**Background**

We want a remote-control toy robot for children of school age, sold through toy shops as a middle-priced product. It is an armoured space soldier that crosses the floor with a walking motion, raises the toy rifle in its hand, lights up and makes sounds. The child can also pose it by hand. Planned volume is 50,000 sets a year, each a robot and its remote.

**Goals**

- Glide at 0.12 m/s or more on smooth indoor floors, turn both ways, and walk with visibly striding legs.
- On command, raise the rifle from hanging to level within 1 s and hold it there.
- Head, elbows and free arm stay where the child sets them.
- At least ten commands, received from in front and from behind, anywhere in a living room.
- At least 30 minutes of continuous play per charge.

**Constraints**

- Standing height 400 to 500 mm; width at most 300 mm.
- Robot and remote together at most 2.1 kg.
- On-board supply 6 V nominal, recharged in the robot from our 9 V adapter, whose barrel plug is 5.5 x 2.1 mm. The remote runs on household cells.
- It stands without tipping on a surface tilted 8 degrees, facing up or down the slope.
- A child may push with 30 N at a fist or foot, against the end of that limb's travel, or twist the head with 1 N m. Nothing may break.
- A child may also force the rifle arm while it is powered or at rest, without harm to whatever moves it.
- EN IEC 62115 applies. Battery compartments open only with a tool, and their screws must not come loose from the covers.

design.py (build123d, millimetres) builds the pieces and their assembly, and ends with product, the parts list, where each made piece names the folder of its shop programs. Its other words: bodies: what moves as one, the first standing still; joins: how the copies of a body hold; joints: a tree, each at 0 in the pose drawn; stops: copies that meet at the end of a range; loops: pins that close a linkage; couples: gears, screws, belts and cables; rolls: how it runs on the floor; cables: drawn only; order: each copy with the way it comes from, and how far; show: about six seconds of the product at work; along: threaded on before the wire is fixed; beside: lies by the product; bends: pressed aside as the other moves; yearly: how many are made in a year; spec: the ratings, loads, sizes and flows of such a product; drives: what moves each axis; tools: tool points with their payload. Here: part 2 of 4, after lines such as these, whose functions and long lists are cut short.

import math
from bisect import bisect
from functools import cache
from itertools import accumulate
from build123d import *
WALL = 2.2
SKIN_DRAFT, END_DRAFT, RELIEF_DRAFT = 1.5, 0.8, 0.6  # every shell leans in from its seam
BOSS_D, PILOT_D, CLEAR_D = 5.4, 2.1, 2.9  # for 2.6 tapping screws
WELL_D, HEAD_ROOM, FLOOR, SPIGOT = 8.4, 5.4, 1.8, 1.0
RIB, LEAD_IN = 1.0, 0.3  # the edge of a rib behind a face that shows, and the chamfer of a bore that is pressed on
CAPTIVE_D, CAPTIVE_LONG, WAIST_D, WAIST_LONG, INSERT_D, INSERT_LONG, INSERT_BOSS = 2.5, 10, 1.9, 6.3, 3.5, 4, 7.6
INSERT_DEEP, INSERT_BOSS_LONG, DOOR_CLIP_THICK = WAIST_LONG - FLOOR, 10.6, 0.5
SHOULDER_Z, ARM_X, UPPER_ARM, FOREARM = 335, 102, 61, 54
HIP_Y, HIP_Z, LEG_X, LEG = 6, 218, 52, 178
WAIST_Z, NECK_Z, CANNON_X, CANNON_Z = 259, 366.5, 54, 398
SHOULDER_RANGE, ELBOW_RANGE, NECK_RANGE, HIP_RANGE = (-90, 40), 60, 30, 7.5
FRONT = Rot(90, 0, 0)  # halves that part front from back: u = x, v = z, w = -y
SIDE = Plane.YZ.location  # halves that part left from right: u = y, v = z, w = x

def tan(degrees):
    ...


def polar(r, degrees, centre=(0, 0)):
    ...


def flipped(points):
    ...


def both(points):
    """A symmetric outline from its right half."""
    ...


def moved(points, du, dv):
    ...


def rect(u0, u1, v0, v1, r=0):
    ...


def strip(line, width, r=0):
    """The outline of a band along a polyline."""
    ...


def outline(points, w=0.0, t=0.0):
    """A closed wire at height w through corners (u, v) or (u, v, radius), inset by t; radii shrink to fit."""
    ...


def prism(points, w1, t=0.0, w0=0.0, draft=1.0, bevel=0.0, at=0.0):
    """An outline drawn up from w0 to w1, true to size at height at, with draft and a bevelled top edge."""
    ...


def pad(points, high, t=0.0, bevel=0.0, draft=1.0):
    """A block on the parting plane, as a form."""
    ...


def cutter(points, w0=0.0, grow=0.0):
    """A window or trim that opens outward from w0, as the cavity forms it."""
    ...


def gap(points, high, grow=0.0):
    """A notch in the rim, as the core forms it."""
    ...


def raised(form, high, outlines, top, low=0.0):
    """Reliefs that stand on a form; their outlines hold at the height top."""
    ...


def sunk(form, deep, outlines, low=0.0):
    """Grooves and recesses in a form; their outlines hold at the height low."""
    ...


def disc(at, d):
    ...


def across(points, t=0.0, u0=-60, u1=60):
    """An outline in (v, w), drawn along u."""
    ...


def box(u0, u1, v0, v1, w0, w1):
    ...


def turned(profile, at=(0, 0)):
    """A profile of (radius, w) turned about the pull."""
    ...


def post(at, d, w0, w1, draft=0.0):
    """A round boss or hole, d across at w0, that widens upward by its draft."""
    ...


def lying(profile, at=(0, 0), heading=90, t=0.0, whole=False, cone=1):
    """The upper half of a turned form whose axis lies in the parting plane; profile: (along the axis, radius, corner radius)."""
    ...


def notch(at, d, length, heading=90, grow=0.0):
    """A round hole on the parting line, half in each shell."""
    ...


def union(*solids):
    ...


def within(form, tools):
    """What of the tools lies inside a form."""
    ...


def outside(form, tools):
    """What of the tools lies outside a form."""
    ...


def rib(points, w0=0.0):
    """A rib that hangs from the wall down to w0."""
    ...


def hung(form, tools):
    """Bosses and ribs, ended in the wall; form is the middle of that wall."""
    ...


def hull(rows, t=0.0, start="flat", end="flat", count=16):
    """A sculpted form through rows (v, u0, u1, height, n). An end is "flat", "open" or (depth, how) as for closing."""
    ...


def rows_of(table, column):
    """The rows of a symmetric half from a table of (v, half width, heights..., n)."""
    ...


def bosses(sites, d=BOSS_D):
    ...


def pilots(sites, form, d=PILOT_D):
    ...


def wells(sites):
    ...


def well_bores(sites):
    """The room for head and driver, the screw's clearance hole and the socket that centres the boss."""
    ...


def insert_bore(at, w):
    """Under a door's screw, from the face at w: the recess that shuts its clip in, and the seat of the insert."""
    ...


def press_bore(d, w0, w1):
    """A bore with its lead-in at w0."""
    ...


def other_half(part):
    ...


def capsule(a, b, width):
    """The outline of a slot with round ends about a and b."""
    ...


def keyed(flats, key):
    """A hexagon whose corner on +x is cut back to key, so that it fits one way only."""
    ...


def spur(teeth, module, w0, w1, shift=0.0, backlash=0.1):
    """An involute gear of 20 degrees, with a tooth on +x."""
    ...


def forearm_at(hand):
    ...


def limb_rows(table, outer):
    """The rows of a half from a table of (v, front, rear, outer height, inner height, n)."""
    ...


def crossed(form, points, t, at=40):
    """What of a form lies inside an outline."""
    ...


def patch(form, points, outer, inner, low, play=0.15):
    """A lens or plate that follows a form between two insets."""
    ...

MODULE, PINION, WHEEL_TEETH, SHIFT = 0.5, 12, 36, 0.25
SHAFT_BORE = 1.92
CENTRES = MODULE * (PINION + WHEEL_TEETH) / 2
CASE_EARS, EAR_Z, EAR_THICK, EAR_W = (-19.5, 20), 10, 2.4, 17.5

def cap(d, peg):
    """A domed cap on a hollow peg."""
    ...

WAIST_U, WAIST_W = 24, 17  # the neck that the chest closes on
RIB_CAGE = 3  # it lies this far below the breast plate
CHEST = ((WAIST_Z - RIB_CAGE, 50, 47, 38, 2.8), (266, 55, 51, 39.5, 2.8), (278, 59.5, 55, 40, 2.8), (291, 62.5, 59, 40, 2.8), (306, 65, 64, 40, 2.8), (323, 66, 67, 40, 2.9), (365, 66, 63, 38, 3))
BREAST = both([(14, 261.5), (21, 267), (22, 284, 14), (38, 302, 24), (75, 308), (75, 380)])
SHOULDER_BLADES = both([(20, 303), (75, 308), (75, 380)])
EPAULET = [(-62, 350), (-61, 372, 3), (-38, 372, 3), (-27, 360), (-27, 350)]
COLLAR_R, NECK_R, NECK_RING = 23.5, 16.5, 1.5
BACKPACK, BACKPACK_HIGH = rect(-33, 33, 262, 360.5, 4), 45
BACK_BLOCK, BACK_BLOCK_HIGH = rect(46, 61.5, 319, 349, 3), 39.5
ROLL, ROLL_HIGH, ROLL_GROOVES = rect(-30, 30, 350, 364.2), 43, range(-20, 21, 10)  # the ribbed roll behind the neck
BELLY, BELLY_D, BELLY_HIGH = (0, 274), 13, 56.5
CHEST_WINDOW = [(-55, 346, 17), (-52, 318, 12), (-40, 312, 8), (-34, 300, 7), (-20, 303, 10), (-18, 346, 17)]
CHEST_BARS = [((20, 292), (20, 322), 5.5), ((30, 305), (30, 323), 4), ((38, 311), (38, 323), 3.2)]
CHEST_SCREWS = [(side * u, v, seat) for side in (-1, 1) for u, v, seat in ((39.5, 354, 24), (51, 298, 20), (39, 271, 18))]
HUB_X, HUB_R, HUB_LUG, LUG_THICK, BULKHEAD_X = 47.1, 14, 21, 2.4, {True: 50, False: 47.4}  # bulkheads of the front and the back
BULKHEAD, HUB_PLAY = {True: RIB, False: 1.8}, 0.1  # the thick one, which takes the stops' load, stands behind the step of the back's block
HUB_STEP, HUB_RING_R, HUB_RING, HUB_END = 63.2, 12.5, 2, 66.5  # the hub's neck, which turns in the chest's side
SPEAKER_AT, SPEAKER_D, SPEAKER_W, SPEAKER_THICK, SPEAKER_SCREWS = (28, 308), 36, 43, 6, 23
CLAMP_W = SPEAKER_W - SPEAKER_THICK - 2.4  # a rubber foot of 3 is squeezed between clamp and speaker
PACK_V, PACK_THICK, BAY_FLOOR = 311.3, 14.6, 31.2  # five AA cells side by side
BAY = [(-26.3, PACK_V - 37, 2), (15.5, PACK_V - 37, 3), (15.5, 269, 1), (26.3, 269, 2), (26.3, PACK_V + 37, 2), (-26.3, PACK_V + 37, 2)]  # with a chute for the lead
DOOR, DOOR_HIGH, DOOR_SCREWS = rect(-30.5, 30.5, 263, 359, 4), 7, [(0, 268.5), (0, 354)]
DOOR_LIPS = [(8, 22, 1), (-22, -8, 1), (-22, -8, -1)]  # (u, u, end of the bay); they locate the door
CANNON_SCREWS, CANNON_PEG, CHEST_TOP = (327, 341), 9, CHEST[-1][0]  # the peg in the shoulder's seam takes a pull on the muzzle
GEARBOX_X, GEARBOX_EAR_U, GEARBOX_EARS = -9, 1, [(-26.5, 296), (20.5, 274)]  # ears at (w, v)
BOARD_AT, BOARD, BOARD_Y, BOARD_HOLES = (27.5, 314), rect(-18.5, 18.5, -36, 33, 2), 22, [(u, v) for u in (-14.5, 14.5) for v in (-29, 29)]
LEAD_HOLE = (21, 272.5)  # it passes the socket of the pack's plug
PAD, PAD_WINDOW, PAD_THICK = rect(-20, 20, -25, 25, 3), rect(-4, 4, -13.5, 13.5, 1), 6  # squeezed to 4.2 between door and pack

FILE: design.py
def chest_hull(front, t):
    return hull(rows_of(CHEST, 2 if front else 3), t, "flat", (25, "u"), 22)


@cache
def chest_form(front, t):
    forms = [crossed(chest_hull(front, t), BREAST if front else SHOULDER_BLADES, t), pad(EPAULET, 23, t, 4), lying([(350, COLLAR_R), (NECK_Z, COLLAR_R)], t=t)]
    if front:
        forms.append(prism(disc(BELLY, 21), BELLY_HIGH - t, t, 30, bevel=max(1.5 - 0.6 * t, 0), at=50))
    else:
        forms += [pad(BACKPACK, BACKPACK_HIGH, t), pad(BACK_BLOCK, BACK_BLOCK_HIGH, t), pad(flipped(BACK_BLOCK), BACK_BLOCK_HIGH, t), pad(ROLL, ROLL_HIGH, t, 3)]
    return union(chest_hull(front, t + RIB_CAGE), *forms)


def chest_notches(front, grow=0.0):
    """The outer bearings of the shoulder hubs, and the holes for neck, cannon and waist; the left shoulder and the neck squeeze a friction ring."""
    seat, bearing = HUB_RING_R + 0.82 * HUB_RING + grow, HUB_RING_R + HUB_PLAY + grow
    holes = [Pos(0, SHOULDER_Z) * Rot(0, 0, heading) * Rot(0, 90, 0) * turned([(seat, 60.5), (seat, lip - 0.1), (bearing, lip), (bearing, 68.5)])
             for heading, lip in ((0, HUB_STEP + 2.45 + grow), (180, HUB_STEP + 0.9 + grow))]
    holes.append(notch((CANNON_X, CHEST_TOP - 1), CANNON_PEG + 0.2, 6, grow=grow))
    return holes + [notch((0, NECK_Z - 1), 2 * NECK_R + 1.7 * NECK_RING, 4, grow=grow), gap(rect(-WAIST_U - 0.2, WAIST_U + 0.2, WAIST_Z - 2, WAIST_Z + 3.5), WAIST_W + 0.15 + (-HIP_Y if front else HIP_Y), grow)]


def bulkheads(front):
    """The inner bearings of the shoulder hubs. A hub's lug runs behind the front's bulkhead, and stops on the edges of the back's."""
    reach = HUB_R + 4 if front else HUB_LUG - 0.5
    plate = rect(BULKHEAD_X[front], BULKHEAD_X[front] + BULKHEAD[front], SHOULDER_Z - reach, SHOULDER_Z + reach)
    return [rib(plate), rib(flipped(plate))]


def hub_bearings(front):
    x, reach = BULKHEAD_X[front] + 1, HUB_LUG + 0.5
    stop = [(SHOULDER_Z, -1), (SHOULDER_Z, 0), (SHOULDER_Z - reach, reach * tan(SHOULDER_RANGE[1])), (SHOULDER_Z - reach, -1)]
    return [notch((side * x, SHOULDER_Z), 2 * (HUB_R + HUB_PLAY), 4, 0) for side in (-1, 1)] + [across(stop, 0, side * x - 2, side * x + 2) for side in (-1, 1) if not front]


def hub_collars():
    return [lying([(60, HUB_R + 2.5), (HUB_END, HUB_R + 2.5)], (0, SHOULDER_Z), heading) for heading in (0, 180)]


def chest_windows(grow=0.0):
    slots = [capsule((20, 298), (20, 318), 3), capsule((30, 305), (30, 321), 2.2), capsule((38, 311), (38, 317), 1.8)]
    return [prism(CHEST_WINDOW, 95, 2.2 - grow, 44, -RELIEF_DRAFT, at=44), *(cutter(p, 52, grow) for p in slots)]


def make_chest_front():
    skin, cage = lambda t: chest_hull(True, t), lambda t: chest_hull(True, t + RIB_CAGE)
    clamp = [(SPEAKER_AT[0], SPEAKER_AT[1] + way * SPEAKER_SCREWS, CLAMP_W) for way in (-1, 1)]
    vee = [(-25, 361), (-24.5, 350), (-14, 340), (0, 331.5), (14, 340), (24.5, 350), (25, 361)]
    sash = [(6, 322), (12, 329.5), (57, 330), (57, 339), (17, 339.5), (6, 330)]
    rib_line = [(25, 275), (40, 278), (44, 293)]
    vents = [rect(u - 0.6, u + 0.6, 267.5, 275) for u in (-16.5, -13.5, 13.5, 16.5)]  # beside the belly's lens
    with BuildPart() as chest:
        add([chest_form(True, 0), *hub_collars()])
        add(within(skin(-0.9), [prism(CHEST_WINDOW, 75, -3.2, 35, RELIEF_DRAFT, at=60)]))
        add(raised(skin, 0.8, [sash, both([(3, 285.5), (3.6, 311)]), rect(-4.6, 4.6, 312.2, 314.4), both([(3.6, 315.6), (3, 328)])], 66, 30))
        add(raised(skin, 1.1, [disc(at, 3.8) for at in ((-52, 312.5), (-48, 309.3), (-44, 306))], 56, 30))
        add(sunk(skin, 0.7, [strip(vee, 1.3), *(capsule(*bar) for bar in CHEST_BARS), strip([(-30, 296.5), (-18, 287), (-11, 285)], 1), strip([(37, 341.5), (37, 361)], 1.2), *vents], 36), mode=Mode.SUBTRACT)
        add(sunk(cage, 0.7, [strip(line, 1.2) for line in (rib_line, flipped(rib_line))], 30), mode=Mode.SUBTRACT)
        add(sunk(skin, 1.0, [CHEST_WINDOW], 44), mode=Mode.SUBTRACT)
        add(chest_form(True, WALL), mode=Mode.SUBTRACT)
        seat = post(SPEAKER_AT, SPEAKER_D - 0.2, SPEAKER_W, 95, 0.55) - post(SPEAKER_AT, SPEAKER_D - 3, SPEAKER_W - 1, 96, -0.55)
        guides = [rib(moved(points, *SPEAKER_AT), SPEAKER_W - 2) for way in (-1, 1) for points in (rect(way * 17, way * 20.4, -0.8, 0.8), rect(-0.8, 0.8, way * 17, way * 21))]
        stops = [rib(points, 11.5) for points in (rect(11.4, 23, 357.6, 359.6), rect(-23, -11.4, 357.6, 359.6))]  # for the neck's lug
        add(hung(chest_form(True, WALL / 2), bosses(CHEST_SCREWS + clamp) + bulkheads(True) + [seat] + guides + stops))
        add(post(SPEAKER_AT, SPEAKER_D + 0.3, SPEAKER_W - 2.5, SPEAKER_W), mode=Mode.SUBTRACT)
        add(pilots(CHEST_SCREWS, cage(WALL / 2)) + pilots(clamp, cage(0)) + hub_bearings(True) + chest_notches(True), mode=Mode.SUBTRACT)
        add(chest_windows() + [post(BELLY, BELLY_D + 0.2, BELLY_HIGH - WALL - 0.1, 60)], mode=Mode.SUBTRACT)
    return chest.part


def bay_form(t):
    return prism(BAY, 95, -t, BAY_FLOOR - t, -1, at=BAY_FLOOR)


def chest_back_half():
    mounts = [(GEARBOX_X + w, v, GEARBOX_EAR_U + EAR_THICK) for w, v in GEARBOX_EARS]
    standoffs = [(BOARD_AT[0] + u, BOARD_AT[1] + v, BOARD_Y) for u, v in BOARD_HOLES]
    with BuildPart() as chest:
        add([chest_form(False, 0), *hub_collars()])
        add(outside(pad(ROLL, ROLL_HIGH, 0.8, 3), [cutter(rect(u - 0.9, u + 0.9, 360.8, 368), 22) for u in ROLL_GROOVES]), mode=Mode.SUBTRACT)
        add(chest_form(False, WALL), mode=Mode.SUBTRACT)
        nuts = [post((CANNON_X, v), BOSS_D, BACK_BLOCK_HIGH - 9.5, 95, 0.55) for v in CANNON_SCREWS]
        for u, v in DOOR_SCREWS:
            nuts += [post((u, v), INSERT_BOSS, BACKPACK_HIGH - INSERT_BOSS_LONG, 95, 0.55), rib(rect(u - 2.5, u + 2.5, v - 5.5, v + 5.5), BACKPACK_HIGH - INSERT_BOSS_LONG + 0.5)]
        add(hung(chest_form(False, WALL / 2), wells(CHEST_SCREWS) + bosses(mounts) + bosses(standoffs, 4.6) + bulkheads(False) + nuts + [bay_form(1.8)]))
        add(well_bores(CHEST_SCREWS) + hub_bearings(False) + chest_notches(False), mode=Mode.SUBTRACT)
        add([bay_form(0), prism(moved(rect(-4.1, 4.1, -2.6, 2.6, 1), *LEAD_HOLE), BAY_FLOOR + 1, 0, BAY_FLOOR - 2, 0)], mode=Mode.SUBTRACT)
        add([post((CANNON_X, v), PILOT_D - 0.16, BACK_BLOCK_HIGH - 8, BACK_BLOCK_HIGH + 1, 0.55) for v in CANNON_SCREWS] + [insert_bore(at, BACKPACK_HIGH) for at in DOOR_SCREWS], mode=Mode.SUBTRACT)
        add([post(s[:2], PILOT_D, s[2] - 0.1, s[2] + 19, -0.55) for s in mounts] + [post(s[:2], 1.75, BOARD_Y - 0.1, BOARD_Y + 6.5, -0.55) for s in standoffs], mode=Mode.SUBTRACT)
    return chest.part


def make_chest_back():
    return other_half(chest_back_half())


def door_form(t):
    return pad(DOOR, DOOR_HIGH, t, 3)


def door_half():
    panels = [rect(-26, -11, 333, 349, 1), rect(-9, 9, 333, 349, 1), rect(11, 26, 333, 349, 1), rect(-24, -9, 298, 312, 1), rect(9, 24, 298, 312, 1), both([(3, 298), (6.5, 324)]), rect(-7, 7, 276, 292, 1)]
    with BuildPart() as door:
        add(door_form(0))
        add([prism(points, DOOR_HIGH + 0.9, 0, DOOR_HIGH - 0.5, 0) for points in panels])
        add([prism(rect(-27, 27, v, v + 1), 9, 0, DOOR_HIGH - 0.5, 0) for v in (294.5, 328)], mode=Mode.SUBTRACT)
        add(door_form(2), mode=Mode.SUBTRACT)
        lips = [rib(rect(u0, u1, PACK_V + end * 35.7, PACK_V + end * 36.9), -2) for u0, u1, end in DOOR_LIPS]
        add(hung(door_form(1), [post(at, WELL_D, 0, 20, 0.55) for at in DOOR_SCREWS] + lips))
        add([turned([(CLEAR_D / 2, -1), (CLEAR_D / 2, FLOOR), (HEAD_ROOM / 2, FLOOR), (HEAD_ROOM / 2 + 0.1, 10)], at) for at in DOOR_SCREWS], mode=Mode.SUBTRACT)
    return door.part


def make_battery_door():
    return other_half(door_half())


def make_door_pad():
    """It holds the pack down; the pack's plug lies in its window."""
    with BuildPart() as pad:
        extrude(Face(outline(PAD), [outline(PAD_WINDOW)]), PAD_THICK, dir=(0, 0, 1))
    return pad.part


CHEST_LAMP = (-35, 325, 49)  # the lamp's flange


def make_chest_window():
    skin = lambda t: chest_hull(True, t)
    with BuildPart() as window:
        add(patch(skin, CHEST_WINDOW, -0.7, 0.95, 44, 0.1))
        add(within(skin(0.1), [post(CHEST_LAMP[:2], 7.4, CHEST_LAMP[2], 95, 0.55)]))
        add(post(CHEST_LAMP[:2], 5.2, CHEST_LAMP[2] - 0.1, CHEST_LAMP[2] + 11, -0.55), mode=Mode.SUBTRACT)
    return window.part


def lens(d, flange, high):
    """A hollow dome on a flange."""
    with BuildPart() as part:
        with BuildSketch(Plane.XZ):
            with BuildLine():
                Polyline((d / 2, high), (d / 2, 0), (flange / 2, 0), (flange / 2, -1.2), (d / 2 - 1.5, -1.2), (d / 2 - 1.6, high - 0.5))
                TangentArc((0, high + d / 4), (d / 2, high), tangent=(1, 0))
                TangentArc((0, high + d / 4 - 1.5), (d / 2 - 1.6, high - 0.5), tangent=(1, 0))
                Line((0, high + d / 4), (0, high + d / 4 - 1.5))
            make_face()
        revolve(axis=Axis.Z)
    return part.part


def make_belly_lens():
    return lens(BELLY_D, 15, 2.6)


def make_speaker_clamp():
    with BuildPart() as clamp:
        with BuildSketch():
            SlotCenterToCenter(2 * SPEAKER_SCREWS, 8, rotation=90)
            with Locations((0, -SPEAKER_SCREWS), (0, SPEAKER_SCREWS)):
                Circle(CLEAR_D / 2, mode=Mode.SUBTRACT)
        extrude(amount=2)
    return clamp.part


# ---------------------------------------------------------------- head
CHIN_Z = 370.5
HELMET = ((CHIN_Z, 24, 33, 22.5, 2.5), (378, 28.5, 37, 27.5, 2.5), (390, 31, 39, 31.5, 2.5), (404, 32, 39, 33, 2.5), (442.5, 32, 39, 33, 2.35))
EAR = [(24, 383), (34.5, 386, 2), (36.5, 390, 2), (36.5, 408, 2), (34.5, 412, 2), (24, 415)]
CREST, CREST_WIDE = [(-40.2, 418), (-31.5, 444.5), (-8, 450), (6, 449), (26, 436.5), (26.5, 418)], 15
VISOR = both([(0, 398.5), (8, 394.6), (24.5, 397.5, 1.5), (24.5, 411.5, 1.5)])
FACE_GUARD = both([(0, 397.3), (8, 393.4), (19, 395.3), (19, 386, 10), (12, 376.5, 6), (5.5, 375.5)])
HEAD_SCREWS = [(-14, 427, 10), (14, 427, 10), (0, 378, 16)]
HEAD_BOARD_AT, HEAD_BOARD_W, HEAD_BOARD_HOLES = (0, 398.5), 21, [(-15, -10), (15, -10)]
# The board's tongue rises through the crown into the clear crest, with an infrared receiver on each face
HEAD_BOARD, RECEIVER_V = both([(20, -14, 2), (20, 14, 2), (4.6, 14, 2), (4.6, 46.4, 1)]), 42.7
CROWN_SLOT, CROWN_SLOT_W = rect(-5.2, 5.2, 432, 445), {True: HEAD_BOARD_W + 0.3, False: 16}
HEAD_SOCKET = (0, -10)  # on the board's back
NECK_FLANGE_R = 19.5
NECK_LUG = both([(3.7, 16.2), (2, 19.2)])  # (u, w); its flanks lie flat on the stops


def helmet_hull(front, t):
    return hull(rows_of(HELMET, 2 if front else 3), t, "flat", (28, "dome"), 20)


@cache
def helmet_form(front, t):
    neck = lying([(NECK_Z - 5 - 2 * t, NECK_R), (CHIN_Z + 6, NECK_R)], t=t)
    return union(helmet_hull(front, t), neck, *(pad(points, 20 if front else 18, t, 3) for points in (EAR, flipped(EAR))))


def helmet_shell(front):
    skin = lambda t: helmet_hull(front, t)
    with BuildPart() as shell:
        add(helmet_form(front, 0))
        add([lying([(NECK_Z - 4.8, NECK_FLANGE_R), (NECK_Z - WALL - 0.7, NECK_FLANGE_R)], cone=5), lying([(NECK_Z + 0.7, NECK_FLANGE_R - 1), (CHIN_Z + 1, NECK_FLANGE_R - 1)], cone=5)])
        if front:
            add(raised(skin, 2.0, [both([(28, 412.4), (28, 415), (14, 421.5, 30), (0, 423, 30)])], 38, 5))  # peak
            add(raised(skin, 0.8, [strip([(side * 23, 396), (side * 22.5, 384), (side * 14, 373.5)], 2.6) for side in (-1, 1)], 32, 10))
            for side in (-1, 1):
                add([turned([(2.2, 17), (2.1, 21), (0.6, 30.5)], (side * 29.6, v)) for v in (390, 401)])  # spikes of the ear blocks
                add(turned([(2.9, 14), (2.6, 27), (1.6, 28)], (side * 15.5, 433)))  # lamps of the crown
        else:
            add(sunk(skin, 0.6, [strip([(-36, 421), (0, 410), (36, 421)], 1), rect(-14, 14, 398, 399), rect(-14, 14, 390, 391)]), mode=Mode.SUBTRACT)
            add(raised(skin, 1.0, [rect(-12, 12, 372, 385, 2)], 28, 10))  # nape plate
        add(helmet_form(front, WALL), mode=Mode.SUBTRACT)
        add(helmet_notches(front), mode=Mode.SUBTRACT)
    return shell.part


def helmet_notches(front, grow=0.0):
    return [gap(CROWN_SLOT, CROWN_SLOT_W[front], grow)]


def helmet_windows(grow=0.0):
    return [prism(VISOR, 95, 1.8 - grow, 22, -RELIEF_DRAFT, at=22)]


def make_helmet_front():
    skin = lambda t: helmet_hull(True, t)
    standoffs = [(HEAD_BOARD_AT[0] + u, HEAD_BOARD_AT[1] + v, HEAD_BOARD_W) for u, v in HEAD_BOARD_HOLES]
    with BuildPart() as helmet:
        add(helmet_shell(True))
        add(sunk(skin, 1.0, [VISOR], 22), mode=Mode.SUBTRACT)
        add(helmet_windows(), mode=Mode.SUBTRACT)
        add(Plane.XZ * prism(NECK_LUG, -357.5, 0, 4 - NECK_Z, 0))
        add(hung(helmet_form(True, WALL / 2), bosses(HEAD_SCREWS) + bosses(standoffs, 4.6)))
        add(pilots(HEAD_SCREWS, skin(0)) + pilots(standoffs, skin(0), 1.75), mode=Mode.SUBTRACT)
    return helmet.part


def helmet_back_half():
    with BuildPart() as helmet:
        add(helmet_shell(False))
        add(hung(helmet_form(False, WALL / 2), wells(HEAD_SCREWS)))
        add(well_bores(HEAD_SCREWS), mode=Mode.SUBTRACT)
    return helmet.part


def make_helmet_back():
    return other_half(helmet_back_half())


def make_visor():
    with BuildPart() as visor:
        add(patch(lambda t: helmet_hull(True, t), VISOR, -0.7, 0.95, 28.2, 0.1))
    return visor.part


def make_face_guard():
    skin = lambda t: helmet_hull(True, t)
    with BuildPart() as guard:
        add(within(skin(-1.6), [prism(FACE_GUARD, 95, 0, 20, RELIEF_DRAFT, at=20)]))
        add(raised(skin, 3.0, [both([(0, 396.4), (4, 394), (3, 385), (4.6, 376.5)])], 41, 25))  # nose and mouthpiece
        add(sunk(skin, -2.4, [rect(-5, 5, v, v + 0.9) for v in (385.5, 390)], 36), mode=Mode.SUBTRACT)
        add(skin(-0.05), mode=Mode.SUBTRACT)
    return guard.part


def crown(t):
    """The whole helmet's dome, upright."""
    return [FRONT * helmet_hull(True, t), FRONT * other_half(helmet_hull(False, t))]


def crest_form(t):
    """The crest's outline between two sides that lean in."""
    half, foot = CREST_WIDE / 2 - t, CREST[0][1]
    sides = Plane.XZ * prism([(-half, foot - 8), (half, foot - 8), (half - 45 * tan(1), foot + 37), (45 * tan(1) - half, foot + 37)], 60, 0, -60, 0)
    return union(*within(sides, [across([(y, z - 2 * t * (z == foot)) for y, z in CREST], t)]))


def make_crest():
    with BuildPart() as crest:
        add(crest_form(0))
        add([crest_form(1.6), box(-9, 9, -45, 0, 410, 424)], mode=Mode.SUBTRACT)
        add(crown(-0.06), mode=Mode.SUBTRACT)
        tab = prism(rect(-4.75, 4.75, CROWN_SLOT_W[False] - 1.3, CROWN_SLOT_W[False] - 0.1), 450, 0, 436.5, -0.55, at=436.5)  # it locates the crest in the crown's slot
        add(within(crest_form(0.8), [tab]))
    return crest.part


# ---------------------------------------------------------------- cannon
CANNON_WALL, CANNON_NOSE, CANNON_DRUM = 1.8, -24, (56, CANNON_Z)
CANNON_SHELL_SCREWS = [(-12, 376), CANNON_DRUM, (48, 351, -1)]  # the third shuts the foot on its two screws
MUZZLE_SPIGOT = 13


@cache
def cannon_form(t):
    bracket = [(BACK_BLOCK_HIGH, 321), (52, 321), (56, 345), (56, 388), (BACK_BLOCK_HIGH, 388)]
    peg = [(CHEST_TOP - 5.5, CANNON_PEG / 2, 1), (CHEST_TOP + 0.05, CANNON_PEG / 2), (CHEST_TOP + 0.05, 7), (CHEST_TOP + 8, 7)]
    return union(lying(peg, t=t), pad(rect(CANNON_NOSE, -5, CANNON_Z - 13, CANNON_Z + 14, 3), 12, t, 3), lying([(-12, 11), (52, 11)], (0, CANNON_Z), 0, t),
                 pad([(-22, 394), (-22, 371), (-18, 367), (34, 367), (50, 376), (50, 394)], 9.4, t, 1.5), pad(disc(CANNON_DRUM, 34), 12, t, 2.5), pad(bracket, 8.2, t, 1.5))


def cannon_notches(grow=0.0):
    holes = [notch((BACK_BLOCK_HIGH + 1, v), CLEAR_D, 4, 0, grow) for v in CANNON_SCREWS] + [notch((53, v), HEAD_ROOM + 0.2, 8, 0, grow) for v in CANNON_SCREWS]
    return holes + [notch((CANNON_NOSE + 1, CANNON_Z), MUZZLE_SPIGOT + 0.2, 4, 0, grow)]


def cannon_half(outer):
    with BuildPart() as cannon:
        add(cannon_form(0))
        add([lying([(u, 11.9), (u + 2.2, 11.9)], (0, CANNON_Z), 0) for u in (1, 6, 11, 16, 31)])  # cooling rings
        add([prism(points, 10.3, 0, 8, 0) for points in (rect(0, 30, 372, 376, 1), rect(4, 20, 379, 385, 1), rect(23, 36, 379, 385, 1))])
        if outer:
            add([post((u, 376), 7, 8, 10.8) for u in (-15, -6.5)])
            add([post((u, 376), 3.6, 9.9, 12) for u in (-15, -6.5)] + [post(CANNON_DRUM, 21, 11.4, 13)], mode=Mode.SUBTRACT)
        add(cannon_form(CANNON_WALL), mode=Mode.SUBTRACT)
        add(hung(cannon_form(CANNON_WALL / 2), bosses(CANNON_SHELL_SCREWS) if outer else wells(CANNON_SHELL_SCREWS)))
        add(cannon_notches() + (pilots(CANNON_SHELL_SCREWS, cannon_form(0)) if outer else well_bores(CANNON_SHELL_SCREWS)), mode=Mode.SUBTRACT)
    return cannon.part


def make_cannon_outer():
    return cannon_half(True)


def make_cannon_inner():
    return other_half(cannon_half(False))


def make_cannon_muzzle():
    """z points forward from the cannon's nose."""
    r = MUZZLE_SPIGOT / 2
    with BuildPart() as muzzle:
        with BuildSketch(Plane.XZ):
            Polygon((r - 1.6, -2.8), (r - 0.3, -2.8), (r, -2.4), (r, 0), (8.8, 0), (9.2, 8), (12.2, 11), (12.5, 17), (12, 18), (10.6, 18), (7.4, 10.4), (r - 1.6, 10.4), (r - 1.7, 9), align=None)
        revolve(axis=Axis.Z)
    return muzzle.part


def make_cannon_lens():
    return lens(12.4, 14.4, 1.2)


# ---------------------------------------------------------------- arms
ARM_WALL = 2
UPPER_ARM_ROWS = ((-41, -22, 22, 21.5, 3.2), (-28, -23, 23, 22, 3.2), (-14, -24, 24, 22.5, 3.4), (24, -24, 24, 22.5, 3.4))
KNUCKLE_R, KNUCKLE_HIGH, ELBOW = 16, 14.5, (0, -UPPER_ARM)
UPPER_ARM_SCREWS, SHOULDER_SCREW = [(8, -32)], [(0, 0)]
SQUARE, SOCKET_W, WIRE_HOLE = 18, 16, (4.9, -4.9)  # the hub's square and its socket
WIRE_WINDOW = rect(-1.8, 1.8, -1.8, 1.8, 0.6)  # the rifle lamp's finished lead goes through arm and hub with its JST SH plug, 3 x 2.8
SHOULDER_CAP, CAP_SEAT = both([(6, -28, 5), (13.5, -12, 8), (11, 6, 9)]), 23.4
FOREARM_ROWS = ((-FOREARM, -18.5, 18.5, 18.5, 2.7), (-34, -21, 21.5, 21, 3), (-10, -22, 22, 22, 3.2))
CHEEK_R, CHEEK_HIGH, JOURNAL_D, ELBOW_RING = 17, 23.5, 10, 2
STOPS_AT, STOP_R, STOP_SPAN = (90, 270), (10.2, 12.6), 25  # two curved lugs in each cheek: angles, radii, half their span
FOREARM_SCREWS, WRIST = [(0, -36)], 9
PALM = ((-99, -21, 20, 18, 13.5, 3), (-74, -23, 21.5, 21, 17, 3), (-63, -19.5, 19, 18, 16, 2.7), (-FOREARM - 0.3, -15.5, 15.5, 15, 15, 2.5))
FINGER_V, FINGER_R, FINGER_WIDE = -84, 19, 10
FIST_SCREWS = [(0, -83)]
GRIP, GRIP_HIGH = rect(-34, 7.5, -90.5, -75.5), 6.5
ARMOUR = ((67, -52, 31, 31, 3), (98, -52, 31, 31, 3), (115, -52, 33.5, 31.5, 3), (134, -52, 39.5, 32, 3))  # along the shoulder's axis; u is up
ARMOUR_RIM = [(-24, 108, 3), (-4, 120, 60), (20, 127, 60), (50, 131.5)]
ARMOUR_EDGE = [(-24, 60), *ARMOUR_RIM, (50, 60)]
ARMOUR_SCREWS = [(18.5, 73.7, 6), (-17, 73.7, 10)]
ARMOUR_RIB = (75.6, 77)  # the faces of the rib that holds the armour on the hub's square
SOCKET_RIM = ARM_X - ARMOUR_RIB[1] - 0.2  # an arm that is pushed in bears with this rim on the rib, and the armour on the chest, so that the hub's lug stays at its stops


def make_shoulder_hub():
    """z is the distance from the robot's middle."""
    end, half = ARM_X - SOCKET_W, SQUARE / 2
    with BuildPart() as hub:
        add(turned([(HUB_R + 0.03, HUB_X), (HUB_R - 0.13, HUB_STEP), (HUB_RING_R + 0.04, HUB_STEP), (HUB_RING_R - 0.04, HUB_END + 0.2)]))
        add(prism([(0, 0), (0, -HUB_LUG), (HUB_LUG, -HUB_LUG, HUB_LUG - 2), (HUB_LUG, 0)], HUB_X + LUG_THICK, 0.05, HUB_X, 0))  # a quarter turn of lug
        add(prism(rect(-half, half, -half, half, 2.5), end, 0, 66, 0.55, at=HUB_END))
        add(turned([(BOSS_D / 2 + 0.16, end - 1), (BOSS_D / 2, ARM_X)]))
        add([turned([(HUB_R - 2, HUB_X - 1), (HUB_R - 2.15, HUB_STEP - 2.2), (HUB_RING_R - 2, HUB_STEP - 1.8), (HUB_RING_R - 2.08, 64.5)]), prism(rect(2 - half, half - 2, 2 - half, half - 2, 1), end - 2, 0, 64, 0.55, at=HUB_END)], mode=Mode.SUBTRACT)
        add(post((0, 0), 8.2, end - 10, end - 1, 0.55))
        add(prism(flipped(keyed(SHAFT_FLATS + 0.2, SHAFT_KEY + 0.1)), end - 2, 0, end - 10.1, 0.55, at=end - 10), mode=Mode.SUBTRACT)  # takes the 5 mm hexagon shaft
        add([post((0, 0), PILOT_D - 0.3, ARM_X - 15, ARM_X + 0.1, 0.55), prism(moved(WIRE_WINDOW, -WIRE_HOLE[0], WIRE_HOLE[1]), end + 0.1, 0, end - 2.1, 0)], mode=Mode.SUBTRACT)
    return hub.part


def upper_arm_hull(t):
    return hull(UPPER_ARM_ROWS, t, "flat", (24, "w"), 18)


@cache
def upper_arm_form(t):
    knuckle = [(-KNUCKLE_R, -34), (-KNUCKLE_R, -UPPER_ARM - KNUCKLE_R, KNUCKLE_R), (KNUCKLE_R, -UPPER_ARM - KNUCKLE_R, KNUCKLE_R), (KNUCKLE_R, -34)]
    return union(upper_arm_hull(t), pad(knuckle, KNUCKLE_HIGH, t))


def upper_arm_gaps(grow=0.0):
    return [gap([polar(r, a, ELBOW) for r, a in ((10, 196), (22, 196), (24, 240), (22, 284), (10, 284))], 2.4, grow)]


def socket_form(t):
    half = SQUARE / 2 - 0.08
    return prism(rect(-half, half, -half, half, 2.4), 95, -t, SOCKET_W - t, -0.55, at=SOCKET_W)


@cache
def upper_arm_half(outer):
    low, (r0, r1) = KNUCKLE_HIGH - ARM_WALL - 0.1, STOP_R
    with BuildPart() as arm:
        add(upper_arm_form(0))
        add(sunk(upper_arm_hull, 0.6, [rect(-30, 30, v, v + 1) for v in (-24, -37)]), mode=Mode.SUBTRACT)
        if outer:
            add(raised(upper_arm_hull, 0.7, [rect(-30, 30, -19.5, -11)], 23))  # strap
            add(prism(SHOULDER_CAP, CAP_SEAT, 1, 18, bevel=0.3))
        else:
            rim = SQUARE / 2 + ARM_WALL
            add(prism(rect(-rim, rim, -rim, rim, 4.5), SOCKET_RIM, 0, SOCKET_W, bevel=0.5, at=SOCKET_RIM))
        add(upper_arm_form(ARM_WALL), mode=Mode.SUBTRACT)
        if outer:
            add(hung(upper_arm_form(ARM_WALL / 2), bosses(UPPER_ARM_SCREWS) + wells(SHOULDER_SCREW)))
            add(pilots(UPPER_ARM_SCREWS, upper_arm_hull(0)) + well_bores(SHOULDER_SCREW), mode=Mode.SUBTRACT)
        else:
            add(hung(upper_arm_form(ARM_WALL / 2), wells(UPPER_ARM_SCREWS) + [socket_form(ARM_WALL)]))
            add(well_bores(UPPER_ARM_SCREWS) + [socket_form(0), post((0, 0), BOSS_D + 0.6, 10, 18), prism(moved(WIRE_WINDOW, *WIRE_HOLE), 18, -0.15, 10, 0)], mode=Mode.SUBTRACT)
        add(post(ELBOW, JOURNAL_D + 3.6, 0, KNUCKLE_HIGH - 1, 0.55))  # the elbow's bearing; it takes the squeeze of the rings
        add(post(ELBOW, JOURNAL_D + 0.52, -0.1, KNUCKLE_HIGH + 0.1, -0.55), mode=Mode.SUBTRACT)
        slot = Solid.revolve(Plane.XZ * Face(outline(rect(r0 - 0.3, r1 + 0.3, low, low + 3))), ELBOW_RANGE + 2 * STOP_SPAN + 0.5, Axis.Z)
        add([Pos(*ELBOW) * Rot(0, 0, a - STOP_SPAN - ELBOW_RANGE - 0.25) * slot for a in STOPS_AT], mode=Mode.SUBTRACT)  # their ends stop the elbow
        add(upper_arm_gaps(), mode=Mode.SUBTRACT)
    return arm.part


def make_left_upper_arm_outer():
    return upper_arm_half(True)


def make_left_upper_arm_inner():
    return other_half(upper_arm_half(False))


def make_right_upper_arm_outer():
    return other_half(upper_arm_half(True))


def make_right_upper_arm_inner():
    return upper_arm_half(False)


def make_shoulder_cap():
    with BuildPart() as plate:
        add(prism(SHOULDER_CAP, 2.4, bevel=1))
        add([prism(capsule((u, -10 - long), (u, -10 + long), 1.6), 3, 0, 1.7, 0) for u, long in ((-5.5, 8), (0, 11), (5.5, 8))], mode=Mode.SUBTRACT)
        add(post((0, 0), HEAD_ROOM + 0.25, -2.8, 0.5))
        add(post((0, 0), 3, -3, 0), mode=Mode.SUBTRACT)
    return plate.part


def forearm_hull(t):
    return hull(FOREARM_ROWS, t, "flat", "flat", 8)


@cache
def forearm_form(t):
    cheek = [(CHEEK_R, CHEEK_R, CHEEK_R), (-CHEEK_R, CHEEK_R, CHEEK_R), (-CHEEK_R, -CHEEK_R, CHEEK_R), (CHEEK_R, -CHEEK_R, CHEEK_R)]
    return union(forearm_hull(t), pad(cheek, CHEEK_HIGH, t, 2.5))


def forearm_gaps(grow=0.0):
    return [gap(rect(-CHEEK_R - 0.8, CHEEK_R + 0.8, -16, 20), KNUCKLE_HIGH + 0.6, grow), gap(rect(-WRIST - 0.15, WRIST + 0.15, -FOREARM - 2, -FOREARM + 3.5), WRIST + 0.15, grow)]


DISH_W = KNUCKLE_HIGH + 0.82 * ELBOW_RING  # the face that squeezes the elbow's friction ring
JOURNAL_W = 11


def elbow_bore(outer, t=0.0):
    """The dish in the cheek, and the hollow of the journal under it."""
    floor = JOURNAL_W + 2 if outer else FLOOR
    return turned([(2.7 + t, floor - t), (2.9 + t, DISH_W + 2 - t), (5.2 + t, DISH_W + 2 - t), (5.4 + t, 30)])


def elbow_lug(a):
    arcs = [[polar(r, a - way * STOP_SPAN), (*polar(r / math.cos(math.radians(STOP_SPAN)), a), 0.95 * r), polar(r, a + way * STOP_SPAN)] for r, way in zip(STOP_R, (1, -1))]
    return prism(arcs[0] + arcs[1], CHEEK_HIGH - 1, 0, KNUCKLE_HIGH - 1.8, -0.55, at=KNUCKLE_HIGH)


@cache
def forearm_half(outer):
    with BuildPart() as arm:
        add(forearm_form(0))
        add(raised(forearm_hull, 0.8, [rect(-30, 30, -24, -19), rect(-30, 30, -52.8, -48)], 22))  # bands
        add(forearm_form(ARM_WALL), mode=Mode.SUBTRACT)
        add(forearm_gaps(), mode=Mode.SUBTRACT)
        low = JOURNAL_W if outer else -SPIGOT
        pivot = [turned([(JOURNAL_D / 2 - (DISH_W - low) * tan(0.55), low), (JOURNAL_D / 2, DISH_W), (7.2, DISH_W), (7.3, CHEEK_HIGH - 1)]), *(elbow_lug(a) for a in STOPS_AT)]
        add(pivot + hung(forearm_form(ARM_WALL / 2), bosses(FOREARM_SCREWS) if outer else wells(FOREARM_SCREWS)))
        if outer:
            add(post((0, 0), BOSS_D, 0, JOURNAL_W + 1, 0.55))
            add(pilots(FOREARM_SCREWS, forearm_hull(0)) + [post((0, 0), PILOT_D, -0.1, JOURNAL_W, -0.55)], mode=Mode.SUBTRACT)
        else:
            add(well_bores(FOREARM_SCREWS + [(0, 0)]), mode=Mode.SUBTRACT)
        add(elbow_bore(outer) if outer else turned([(5.2, DISH_W + 2), (5.4, 30)]), mode=Mode.SUBTRACT)
    return arm.part


def make_left_forearm_outer():
    return forearm_half(True)


def make_left_forearm_inner():
    return other_half(forearm_half(False))


def make_right_forearm_outer():
    return other_half(forearm_half(True))


def make_right_forearm_inner():
    return forearm_half(False)


def make_elbow_cap():
    return cap(13.5, 10.45)


def palm_hull(outer, t):
    return hull(limb_rows(PALM, outer), t, (15, "dome"), "flat", 16)

@cache
def fist_form(outer, t):
    lobes = []
    for k in range(4):
        a, r = (k - 2) * FINGER_WIDE, FINGER_R - 0.7 * abs(k - 1.3)
        lobes += [(a, FINGER_R - 3.4), (a + 2.6, r, 3), (a + FINGER_WIDE - 2.6, r, 3)]
    forms = [palm_hull(outer, t), lying([*lobes, (2 * FINGER_WIDE, FINGER_R - 3.4)], (-0.8, FINGER_V), 0, t, cone=6), pad(rect(-WRIST, WRIST, -FOREARM - 6, -FOREARM + 4.4 + 2 * t), WRIST, t, draft=END_DRAFT)]
    if not outer:
        forms.append(pad([(-7, -61, 4), (-17, -64, 4), (-19, -84, 4), (-9, -84, 4), (-8, -72)], 20.8, t, 3))  # thumb
    return union(*forms)


def fist_gaps(grow=0.0):
    return [gap(rect(-28, -14, GRIP[0][1] - 0.15, GRIP[2][1] + 0.15), GRIP_HIGH + 0.15, grow)]


@cache
def fist_half(outer, armed):
    with BuildPart() as fist:
        if armed:
            add(fist_half(outer, False))
            add(fist_gaps(), mode=Mode.SUBTRACT)
        else:
            add(fist_form(outer, 0))
            add(prism(rect(-WRIST - 3, WRIST + 3, ARM_WALL + 0.2 - FOREARM, 4.4 - FOREARM), WRIST + 2.5, draft=END_DRAFT))
            add(fist_form(outer, ARM_WALL), mode=Mode.SUBTRACT)
            add(hung(fist_form(outer, ARM_WALL / 2), bosses(FIST_SCREWS) if outer else wells(FIST_SCREWS)))
            add(pilots(FIST_SCREWS, palm_hull(True, 0)) if outer else well_bores(FIST_SCREWS), mode=Mode.SUBTRACT)
    return fist.part


def make_left_fist_outer():
    return fist_half(True, False)


def make_left_fist_inner():
    return other_half(fist_half(False, False))


def make_right_fist_outer():
    return other_half(fist_half(True, True))


def make_right_fist_inner():
    return fist_half(False, True)


def armour_hull(t):
    return hull(ARMOUR, t, "flat", "open", 10)


@cache
def armour_form(t):
    return union(armour_hull(t), pad([(20, 86), (37.5, 89), (36, 109), (20, 109)], 17, t, 1.5))


def armour_trim(t=0.0):
    return prism(ARMOUR_EDGE, 95, t, -1, RELIEF_DRAFT)


def armour_gaps(grow=0.0):
    half = SQUARE / 2 + 0.1
    return [prism(rect(-half, half, 64, 79), half + grow, -grow, -1, 0.55, at=half)]


@cache
def armour_half(front):
    half_moon = [(-21, 71.5), (-21, 106.5), (2.5, 106.5, 17), (2.5, 71.5, 17)]
    band = lambda inset, wide: strip([(u + 0.3 * inset, v - inset) for u, v in ((-26, 106.8), (-4, 119.3), (20, 126.5), (50, 131.5))], wide)
    with BuildPart() as armour:
        add(armour_form(0))
        add(raised(armour_hull, 0.7, [band(0, 7), band(9.5, 4.6), rect(17, 27, 83, 103)], 31))
        add(raised(armour_hull, 1.2, [half_moon] + [disc((13, 77), 5)] * front, 32, 15))
        add(sunk(armour_hull, -0.5, [capsule((-15, v), (u, v), 1.6) for u, v in ((-7, 83), (-3, 90), (-7, 97))], 28), mode=Mode.SUBTRACT)
        add(sunk(armour_hull, 0.5, [strip([(6.5, 69.5), (6.5, 102), (16, 108), (27, 112)], 1)], 15), mode=Mode.SUBTRACT)
        add(armour_form(ARM_WALL), mode=Mode.SUBTRACT)
        add(armour_trim(), mode=Mode.INTERSECT)
        if front:
            inner = bosses(ARMOUR_SCREWS) + [rib(rect(-11.3, 12.5, *ARMOUR_RIB))]
        else:
            inner = wells(ARMOUR_SCREWS) + [rib(rect(-16, 17, *ARMOUR_RIB))] + [rib(rect(u - 3.2, u + 3.2, 66, v)) for u, v, _ in ARMOUR_SCREWS]
        add(hung(armour_form(ARM_WALL / 2), inner))
        add(armour_gaps() + (pilots(ARMOUR_SCREWS, armour_hull(0)) if front else well_bores(ARMOUR_SCREWS)), mode=Mode.SUBTRACT)
    return armour.part


def make_left_armour_front():
    return other_half(armour_half(True))


def make_left_armour_back():
    return armour_half(False)


def make_right_armour_front():
    return armour_half(True)


def make_right_armour_back():
    return other_half(armour_half(False))


# ---------------------------------------------------------------- rifle, in the forearm's frame
RIFLE_WALL, BORE_U, COLLAR_V, BARREL_D, BARREL_LONG, RIFLE_LAMP_V = 1.8, -55, -130, 15, 39, -122
BARREL_TIP = 6  # its radius in the muzzle
RIFLE_SCREWS = [(-45, -46), (-47, -74), (-47.5, -111)]  # the last shuts the collar on the barrel, which is cemented in


@cache
def rifle_form(t):
    receiver = [(-30, -31), (-36, -25), (-60, -27), (-62, -88), (-66, -92), (-66, -117), (-43, -117), (-41, -104), (-30, -101)]
    magazine = [(-47, -105), (-24, -106, 20), (-6, -112), (-10, -125), (-26, -119, 20), (-47, -116)]
    return union(pad(receiver, 11, t, 2), pad(rect(-56, -34.5, -86, -35, 5), 14, t, 2), pad(GRIP, GRIP_HIGH, t, draft=0.6), pad(rect(-40, -26, GRIP[0][1], GRIP[2][1]), GRIP_HIGH, t, draft=0.6),
                 pad(rect(-71, -52, -52, -33), 8, t, 1.5), pad([(-54, -47), (-75, -54), (-76, -78), (-54, -82)], 5.5, t, 1),  # rear sight and scope
                 pad(rect(-70, -55, -97, -85), 6.5, t, 1), pad(rect(-76, -56, -114, -104, 4), 5, t, 1),  # rail and front sight
                 lying([(COLLAR_V, 10.5, 1), (-108, 10.5)], (BORE_U, 0), t=t), lying([(-140, 4.6, 2), (-96, 4.6)], (-38, 0), t=t),  # collar and under-barrel
                 pad(magazine, 6, t, 1))


def rifle_notches(grow=0.0):
    return [notch((BORE_U, COLLAR_V + 1), BARREL_D + 0.2, 4, grow=grow), notch((-11, GRIP[2][1] - 1), 5, 4, grow=grow)]


def rifle_half(outer):
    with BuildPart() as rifle:
        add(rifle_form(0))
        add([prism(rect(-62, -51, v, v + 1.6), 11.7, 0, 10, 0) for v in range(-113, -92, 4)])  # ribs of the fore-end
        add([prism(capsule((-40, v), (-50, v), 2), 14.9, 0, 13, 0) for v in (-55, -59, -63, -67)] + [prism(rect(-69, -63, -49, -36), 8.7, 0, 7, 0), post((-70.5, -109), 5, 4, 6.4)])
        add([prism(strip([(-32, v), (-23, v - 1.2), (-11, v - 5.5)], 1), 7, 0, 5.5, 0) for v in (-109.5, -113.5)], mode=Mode.SUBTRACT)  # flutes of the magazine
        add(lying([(-124.5, 11.2), (-122.5, 11.2)], (BORE_U, 0)))
        add(rifle_form(RIFLE_WALL), mode=Mode.SUBTRACT)
        bulkhead = rib(rect(BORE_U - 11, BORE_U + 10, RIFLE_LAMP_V - 4.4, RIFLE_LAMP_V - 2.8))  # backs the barrel and holds the lamp
        add(hung(rifle_form(RIFLE_WALL / 2), [bulkhead] + (bosses(RIFLE_SCREWS) if outer else wells(RIFLE_SCREWS))))
        add(rifle_notches() + [notch((BORE_U, RIFLE_LAMP_V - 3.6), 5.1, 3), post(FIST_SCREWS[0], (BOSS_D if outer else WELL_D) + 0.4, GRIP_HIGH - RIFLE_WALL - 0.1, 8)], mode=Mode.SUBTRACT)
        add(pilots(RIFLE_SCREWS, rifle_form(0)) if outer else well_bores(RIFLE_SCREWS), mode=Mode.SUBTRACT)
    return rifle.part


def make_rifle_outer():
    return other_half(rifle_half(True))


def make_rifle_inner():
    return rifle_half(False)


def make_rifle_barrel():
    """z points forward from the inside of the collar's end."""
    r = BARREL_D / 2
    with BuildPart() as barrel:
        with BuildSketch(Plane.XZ):
            Polygon((r - 1.9, -1.4), (r + 1, -1.4), (r + 1, 0), (r, 0), (r - 0.2, 10), (r - 0.45, 10.2), (r - 0.6, 16), (BARREL_TIP + 0.4, 16.4), (BARREL_TIP, BARREL_LONG), (BARREL_TIP - 1.4, BARREL_LONG), align=None)
        revolve(axis=Axis.Z)
    return barrel.part


MUZZLE_R, MUZZLE_LONG, MUZZLE_SEAT = 8.2, 21, 5


def muzzle_bore(t=0.0):
    r = BARREL_TIP + t
    return lying([(-1, r + 0.17), (MUZZLE_SEAT, r + 0.07), (MUZZLE_SEAT, r - 0.4), (MUZZLE_LONG - 2, r - 0.6), (MUZZLE_LONG - 2, r - 2), (MUZZLE_LONG + 1, r - 2)], whole=True)


def make_rifle_muzzle():
    """It lies along y; the lamp shines through its slots."""
    rings = [p for a in (2, 4.6) for p in ((a, MUZZLE_R), (a + 0.2, MUZZLE_R - 0.5), (a + 0.9, MUZZLE_R - 0.5), (a + 1.1, MUZZLE_R))]
    with BuildPart() as muzzle:
        add(lying([(0, MUZZLE_R), *rings, (MUZZLE_LONG, MUZZLE_R, 1)], whole=True))
        add(muzzle_bore(), mode=Mode.SUBTRACT)
        for v in (9.5, 13, 16.5):
            slot = cutter(capsule((-2.6, v), (2.6, v), 1.5), 3)
            add([slot, other_half(slot)], mode=Mode.SUBTRACT)
    return muzzle.part


BARREL_AT = forearm_at("right") * Pos(BORE_U, COLLAR_V + RIFLE_WALL + 0.05) * Rot(90, 0, 0)
RIFLE_MUZZLE_AT = forearm_at("right") * Pos(BORE_U, COLLAR_V + RIFLE_WALL + 0.05 - BARREL_LONG + MUZZLE_SEAT) * Rot(0, 0, 180)


# ---------------------------------------------------------------- the rifle arm's gearbox: worm 24, then 12 to 36 and 10 to 40, 288 to 1
LIFT_AT = Pos(GEARBOX_X, 0, 0) * SIDE
LIFT_CASE = [(-24.5, 268.4, 2), (7, 268.4, 3), (19, 286, 6), (25, 306, 6), (25, 354.5, 5), (-24.5, 354.5, 5)]
LIFT_HIGH, LIFT_WALL = {True: 22, False: 16}, 2  # of the case and of its lid
LIFT_SCREWS = [(-17.8, 347.8), (18.2, 347.8), (13, 292)]
OUTPUT_MODULE, OUTPUT_TEETH, LAY_TEETH, WORM_WHEEL_TEETH, WORM_D = 0.8, 40, 10, 24, 6
OUTPUT = (0, SHOULDER_Z)
LAY = polar(OUTPUT_MODULE * (OUTPUT_TEETH + LAY_TEETH) / 2, 290, OUTPUT)
WORM_WHEEL_WAY = 235
WORM_WHEEL = polar(CENTRES, WORM_WHEEL_WAY, LAY)
STAYS, STAY_W = [(WORM_WHEEL_WAY, CENTRES), (165, 11)], 2  # two ribs (angle, length) brace the case's tall posts, from the lay gear's, against the thrust of the teeth
WORM_U, WORM_LONG, LIFT_MOTOR_FACE = WORM_WHEEL[0] - (WORM_WHEEL_TEETH * MODULE + WORM_D) / 2, 8, 297.5
WORM_WHEEL_W, LAY_W, OUTPUT_W, CAM_W = (-1.4, 1.4, 3.6, 6.4), (3.8, 6.6, 12.2), (8, 12), (-17.5, -14.5)
# The clutch's plate is keyed to the shaft. The gear is round in its bore, and backs off 1 mm against the spring over six teeth of 45 degrees.
CLUTCH_W, CLUTCH_THICK, CLUTCH_TEETH, SLEEVE_D, BEARING_D = OUTPUT_W[0] + 2.2, 2.4, 6, 8, 10
CLUTCH_SPRING = {"wire": 1.2, "outer": 11.6, "active_coils": 6, "free_length": 33, "fitted_length": OUTPUT_W[0] - CAM_W[1]}  # 33 N: greased, it slips at 0.4 N m
CLIP_FACES, CLIP_THICK, GROOVE_D, GROOVE_WIDE = (-22.4, 16.5), 0.7, 4, 0.75  # two clips DIN 6799 keep the spring's force in the shaft
SHAFT_FLATS, SHAFT_W, SHAFT_TIP = 5, (SOCKET_W + 2.2 - ARM_X - GEARBOX_X, 19), 4.6  # its ends are chamfered to that diameter
SHAFT_KEY = 2.2  # one corner is milled back to this, so that limit cam and arm go on in one position only
GROOVES = [(CLIP_FACES[0] - GROOVE_WIDE, CLIP_FACES[0]), (CLIP_FACES[1], CLIP_FACES[1] + GROOVE_WIDE)]
# A leaf switch closes after 1 mm at the lobe; at the arm's stop the lobe has gone LIMIT_PRESS.
LIMITS, LIMIT_ROOT, LIMIT_LONG, LIMIT_PRESS, LOBE_R, LOBE_WIDE = (230, 310), 23, 6, 1.8, 11.3, 3
LOBES = [at - end + way * math.degrees((LIMIT_PRESS - LOBE_WIDE / 2) / (LOBE_R - 1)) for at, end, way in zip(LIMITS, SHOULDER_RANGE[::-1], (1, -1))]


def lift_form(deep, t):
    return pad(LIFT_CASE, LIFT_HIGH[deep], t, draft=0.6)


def lift_gaps(deep, grow=0.0):
    gaps = [gap(rect(WORM_U - 8.2, WORM_U + 8.2, 266, 271.5), 5.2, grow)]
    return gaps + [gap(rect(-28, -21, 316, 324), 3.5, grow)] * deep


def limit_at(k):
    """A leaf switch: x points away from the shaft, y away from the lobe."""
    return Pos(*OUTPUT) * Rot(0, 0, LIMITS[k]) * Pos(0, 0, LIFT_WALL + 3.5 - LIFT_HIGH[True]) * Rot(180 * k, 0, 0)


def lift_half(deep):
    form, way, high = lambda t: lift_form(deep, t), -1 if deep else 1, LIFT_HIGH[deep]
    w, v = GEARBOX_EARS[not deep]
    pins = [(at, way * span[0 if deep else -1] + 0.15, way * (span[0] + span[-1]) / 2 + 7.1) for at, span in ((WORM_WHEEL, WORM_WHEEL_W), (LAY, LAY_W))]
    with BuildPart() as case:
        add(form(0))
        add(prism(rect(GEARBOX_EAR_U, GEARBOX_EAR_U + EAR_THICK, v - 4.2, v + 4.2), abs(w) + 3.8, 0, high - 1, RELIEF_DRAFT, at=abs(w)))
        add(cutter(rect(GEARBOX_EAR_U - 1, GEARBOX_EAR_U + 4, v - 1.4, v + 1.4), abs(w) - 1.5), mode=Mode.SUBTRACT)
        add(form(LIFT_WALL), mode=Mode.SUBTRACT)
        inner = [post(at, 4.2, w0, 95, 0.55) for at, w0, _ in pins] + [rib(rect(-26, WORM_U + 12, LIFT_MOTOR_FACE + 0.2, LIFT_MOTOR_FACE + 1.6)), rib(rect(-26, WORM_U + 14.5, 279, 280.4))]
        if deep:
            inner += [post(s, BOSS_D, 0, 95, 0.55) for s in LIFT_SCREWS]
            inner += [Pos(*LAY) * Rot(0, 0, a) * rib(rect(0, long, -RIB / 2, RIB / 2), STAY_W) for a, long in STAYS]
            inner += [rib([(p.X, p.Y) for u, y in ((0.5, side * 2.1), (5, side * 2.1), (5, side * 3.4), (0.5, side * 3.4)) for p in [(limit_at(k) * Pos(LIMIT_ROOT + u, y)).position]], high - LIFT_WALL - 2.8) for k in (0, 1) for side in (-1, 1)]
            inner += [Pos(*OUTPUT) * Rot(0, 0, a) * rib(rect(LIMIT_ROOT + LIMIT_LONG + 0.1, 40, -0.7, 0.7), high - LIFT_WALL - 2.8) for a in LIMITS]  # each switch stops on one
        else:
            inner += wells(LIFT_SCREWS) + [rib(rect(u - math.copysign(3, u), math.copysign(26, u), v - 3, v + 8)) for u, v in LIFT_SCREWS[:2]]
        add(hung(form(LIFT_WALL / 2), inner))
        holes = [post(at, 2.05, w0 - 0.1, w1) for at, w0, w1 in pins] + [post(OUTPUT, BEARING_D + 0.2, high - LIFT_WALL - 0.1, high + 1), notch((WORM_U, LIFT_MOTOR_FACE + 1), 6.3, 3), notch((WORM_U, 279.7), 24, 3)]
        add(holes + lift_gaps(deep) + (pilots(LIFT_SCREWS, form(0)) if deep else well_bores(LIFT_SCREWS)), mode=Mode.SUBTRACT)
    return case.part


def make_lift_case():
    return other_half(lift_half(True))


def make_lift_lid():
    return lift_half(False)


def make_lift_motor():
    """260 size; the shaft points along +z from the front face."""
    with BuildPart() as motor:
        add(turned([(11.9, -26.9), (11.9, 0), (3.1, 0), (3.1, 1.6)]))
        add([box(-8, 8, -5, 5, -29, -26)] + [box(u - 0.2, u + 0.2, -1, 1, -30.5, -28) for u in (-6, 6)])  # brush cap and solder tags
        add(post((0, 0), 2.06, -24, 2), mode=Mode.SUBTRACT)
    return motor.part


def make_lift_rotor():
    return Part() + post((0, 0), 2, -23.9, WORM_WHEEL[1] + WORM_LONG / 2 - LIFT_MOTOR_FACE)


def make_worm():
    """Right-handed, one start; at z = 0 a groove looks along +x."""
    lead, r = math.pi * MODULE, WORM_D / 2
    flank = lambda x: lead / 4 + 0.02 + (x - r) * tan(20)
    low, top = r - 1.25 * MODULE, r + MODULE + 0.15
    groove = Face(Wire.make_polygon([(low, 0, -flank(low)), (top, 0, -flank(top)), (top, 0, flank(top)), (low, 0, flank(low))]))
    turn = Solid.sweep(groove, Wire([Edge.make_helix(lead, lead, r)]), is_frenet=True)
    with BuildPart() as worm:
        with Locations(Rot(0, 0, 40)):
            Cylinder(r + MODULE, WORM_LONG)
        chamfer(worm.edges().filter_by(GeomType.CIRCLE), 1.2)  # the thread ends without a feather edge
        for k in range(-3, 3):
            add(Pos(0, 0, k * lead) * turn, mode=Mode.SUBTRACT)
        add(press_bore(SHAFT_BORE, -WORM_LONG / 2, 5), mode=Mode.SUBTRACT)  # pressed on the knurl of the 2 mm shaft until the ram meets its end
    return worm.part


def make_worm_wheel():
    with BuildPart() as gear:
        add(spur(WORM_WHEEL_TEETH, MODULE, *WORM_WHEEL_W[:2], backlash=0.16))
        add([post((0, 0), 7.6, *WORM_WHEEL_W[1:3], -2), spur(PINION, MODULE, *WORM_WHEEL_W[2:], SHIFT)])
        add(post((0, 0), 2.15, -3, 8), mode=Mode.SUBTRACT)
    return gear.part


def make_lay_gear():
    with BuildPart() as gear:
        add(spur(WHEEL_TEETH, MODULE, *LAY_W[:2], -SHIFT))
        add(spur(LAY_TEETH, OUTPUT_MODULE, *LAY_W[1:], 0.35, 0.15))
        add(post((0, 0), 2.15, 0, 14), mode=Mode.SUBTRACT)
    return gear.part


def clutch_teeth(play):
    tooth = across([(-1.55 - play, -0.1), (-0.45 - play, 1 + play), (0.45 + play, 1 + play), (1.55 + play, -0.1)], 0, 5.2 - 4 * play, 8.3 + 20 * play)
    return [Pos(0, 0, CLUTCH_W) * Rot(0, 0, 360 * k / CLUTCH_TEETH) * tooth for k in range(CLUTCH_TEETH)]


def make_output_gear():
    with BuildPart() as gear:
        add(spur(OUTPUT_TEETH, OUTPUT_MODULE, *OUTPUT_W, -0.35, 0.15))
        add(post((0, 0), 25, CLUTCH_W, 13), mode=Mode.SUBTRACT)
        add(clutch_teeth(0))
        add(post((0, 0), SLEEVE_D + 0.2, 0, 13), mode=Mode.SUBTRACT)
    return gear.part


def hex_hub(profile):
    with BuildPart() as hub:
        add(turned(profile))
        add(prism(keyed(SHAFT_FLATS + 0.06, SHAFT_KEY + 0.05), 30, 0, -30, 0), mode=Mode.SUBTRACT)
    return hub.part


def make_clutch_plate():
    """The gear's sleeve, the toothed disc, and the journal that turns in the lid."""
    back, wall = CLUTCH_W + CLUTCH_THICK, LIFT_HIGH[False] - LIFT_WALL - 0.3
    with BuildPart() as plate:
        add(hex_hub([(SLEEVE_D / 2 - 0.05, OUTPUT_W[0] - 2.5), (SLEEVE_D / 2, CLUTCH_W), (8.5, CLUTCH_W), (8.5, back), (6, back), (6, wall), (BEARING_D / 2, wall), (BEARING_D / 2, CLIP_FACES[1])]))
        add(clutch_teeth(0.03), mode=Mode.SUBTRACT)
    return plate.part


def make_limit_cam():
    """The journal that turns in the case, a lobe for each limit switch, and the spring's seat."""
    wall, half = LIFT_WALL - LIFT_HIGH[True] + 0.3, LOBE_WIDE / 2
    with BuildPart() as cam:
        add(hex_hub([(BEARING_D / 2, CLIP_FACES[0]), (BEARING_D / 2, wall), (6, wall), (6, CAM_W[0]), (6.5, CAM_W[0]), (6.5, CAM_W[1]), (4.3, CAM_W[1]), (4.3, CAM_W[1] + 1.5)]))
        add([Rot(0, 0, a) * prism([(5, -half), (LOBE_R, -half, 1), (LOBE_R, half, 1), (5, half)], CAM_W[1], 0, CAM_W[0], 0) for a in LOBES])
    return cam.part


def make_clutch_spring():
    with BuildPart() as spring:
        with BuildSketch():
            Circle(CLUTCH_SPRING["outer"] / 2)
            Circle(CLUTCH_SPRING["outer"] / 2 - CLUTCH_SPRING["wire"], mode=Mode.SUBTRACT)
        extrude(amount=CLUTCH_SPRING["fitted_length"])
    return spring.part


def make_shoulder_shaft():
    with BuildPart() as shaft:
        with BuildSketch(Plane.XY.offset(SHAFT_W[0])):
            RegularPolygon(SHAFT_FLATS / 2, 6, major_radius=False)
        extrude(amount=SHAFT_W[1] - SHAFT_W[0])
        tip, r = SHAFT_TIP / 2, SHAFT_FLATS / 2 + 0.6
        grooves = [p for a, b in GROOVES for p in ((r, a), (GROOVE_D / 2, a), (GROOVE_D / 2, b), (r, b))]
        add(turned([(tip, SHAFT_W[0]), (r, SHAFT_W[0] + r - tip), *grooves, (r, SHAFT_W[1] - r + tip), (tip, SHAFT_W[1])]), mode=Mode.INTERSECT)
        add(box(SHAFT_KEY, r + 1, -r, r, SHAFT_W[0] - 1, SHAFT_W[1] + 1), mode=Mode.SUBTRACT)
    return shaft.part


def make_clip():
    with BuildPart() as clip:
        with BuildSketch():
            Circle(4.5)
            Circle(GROOVE_D / 2, mode=Mode.SUBTRACT)
            Polygon((0, 1.65), (0, -1.65), (1.2, -1.65), (5, -2.3), (5, 2.3), (1.2, 1.65), align=None, mode=Mode.SUBTRACT)
        extrude(amount=CLIP_THICK)
    return clip.part


def make_door_clip():
    with BuildPart() as clip:
        with BuildSketch():
            Circle(2.25)
            Circle(WAIST_D / 2, mode=Mode.SUBTRACT)
            Polygon((0, 0.78), (0, -0.78), (0.6, -0.78), (2.5, -1.1), (2.5, 1.1), (0.6, 0.78), align=None, mode=Mode.SUBTRACT)
        extrude(amount=DOOR_CLIP_THICK)
    return clip.part
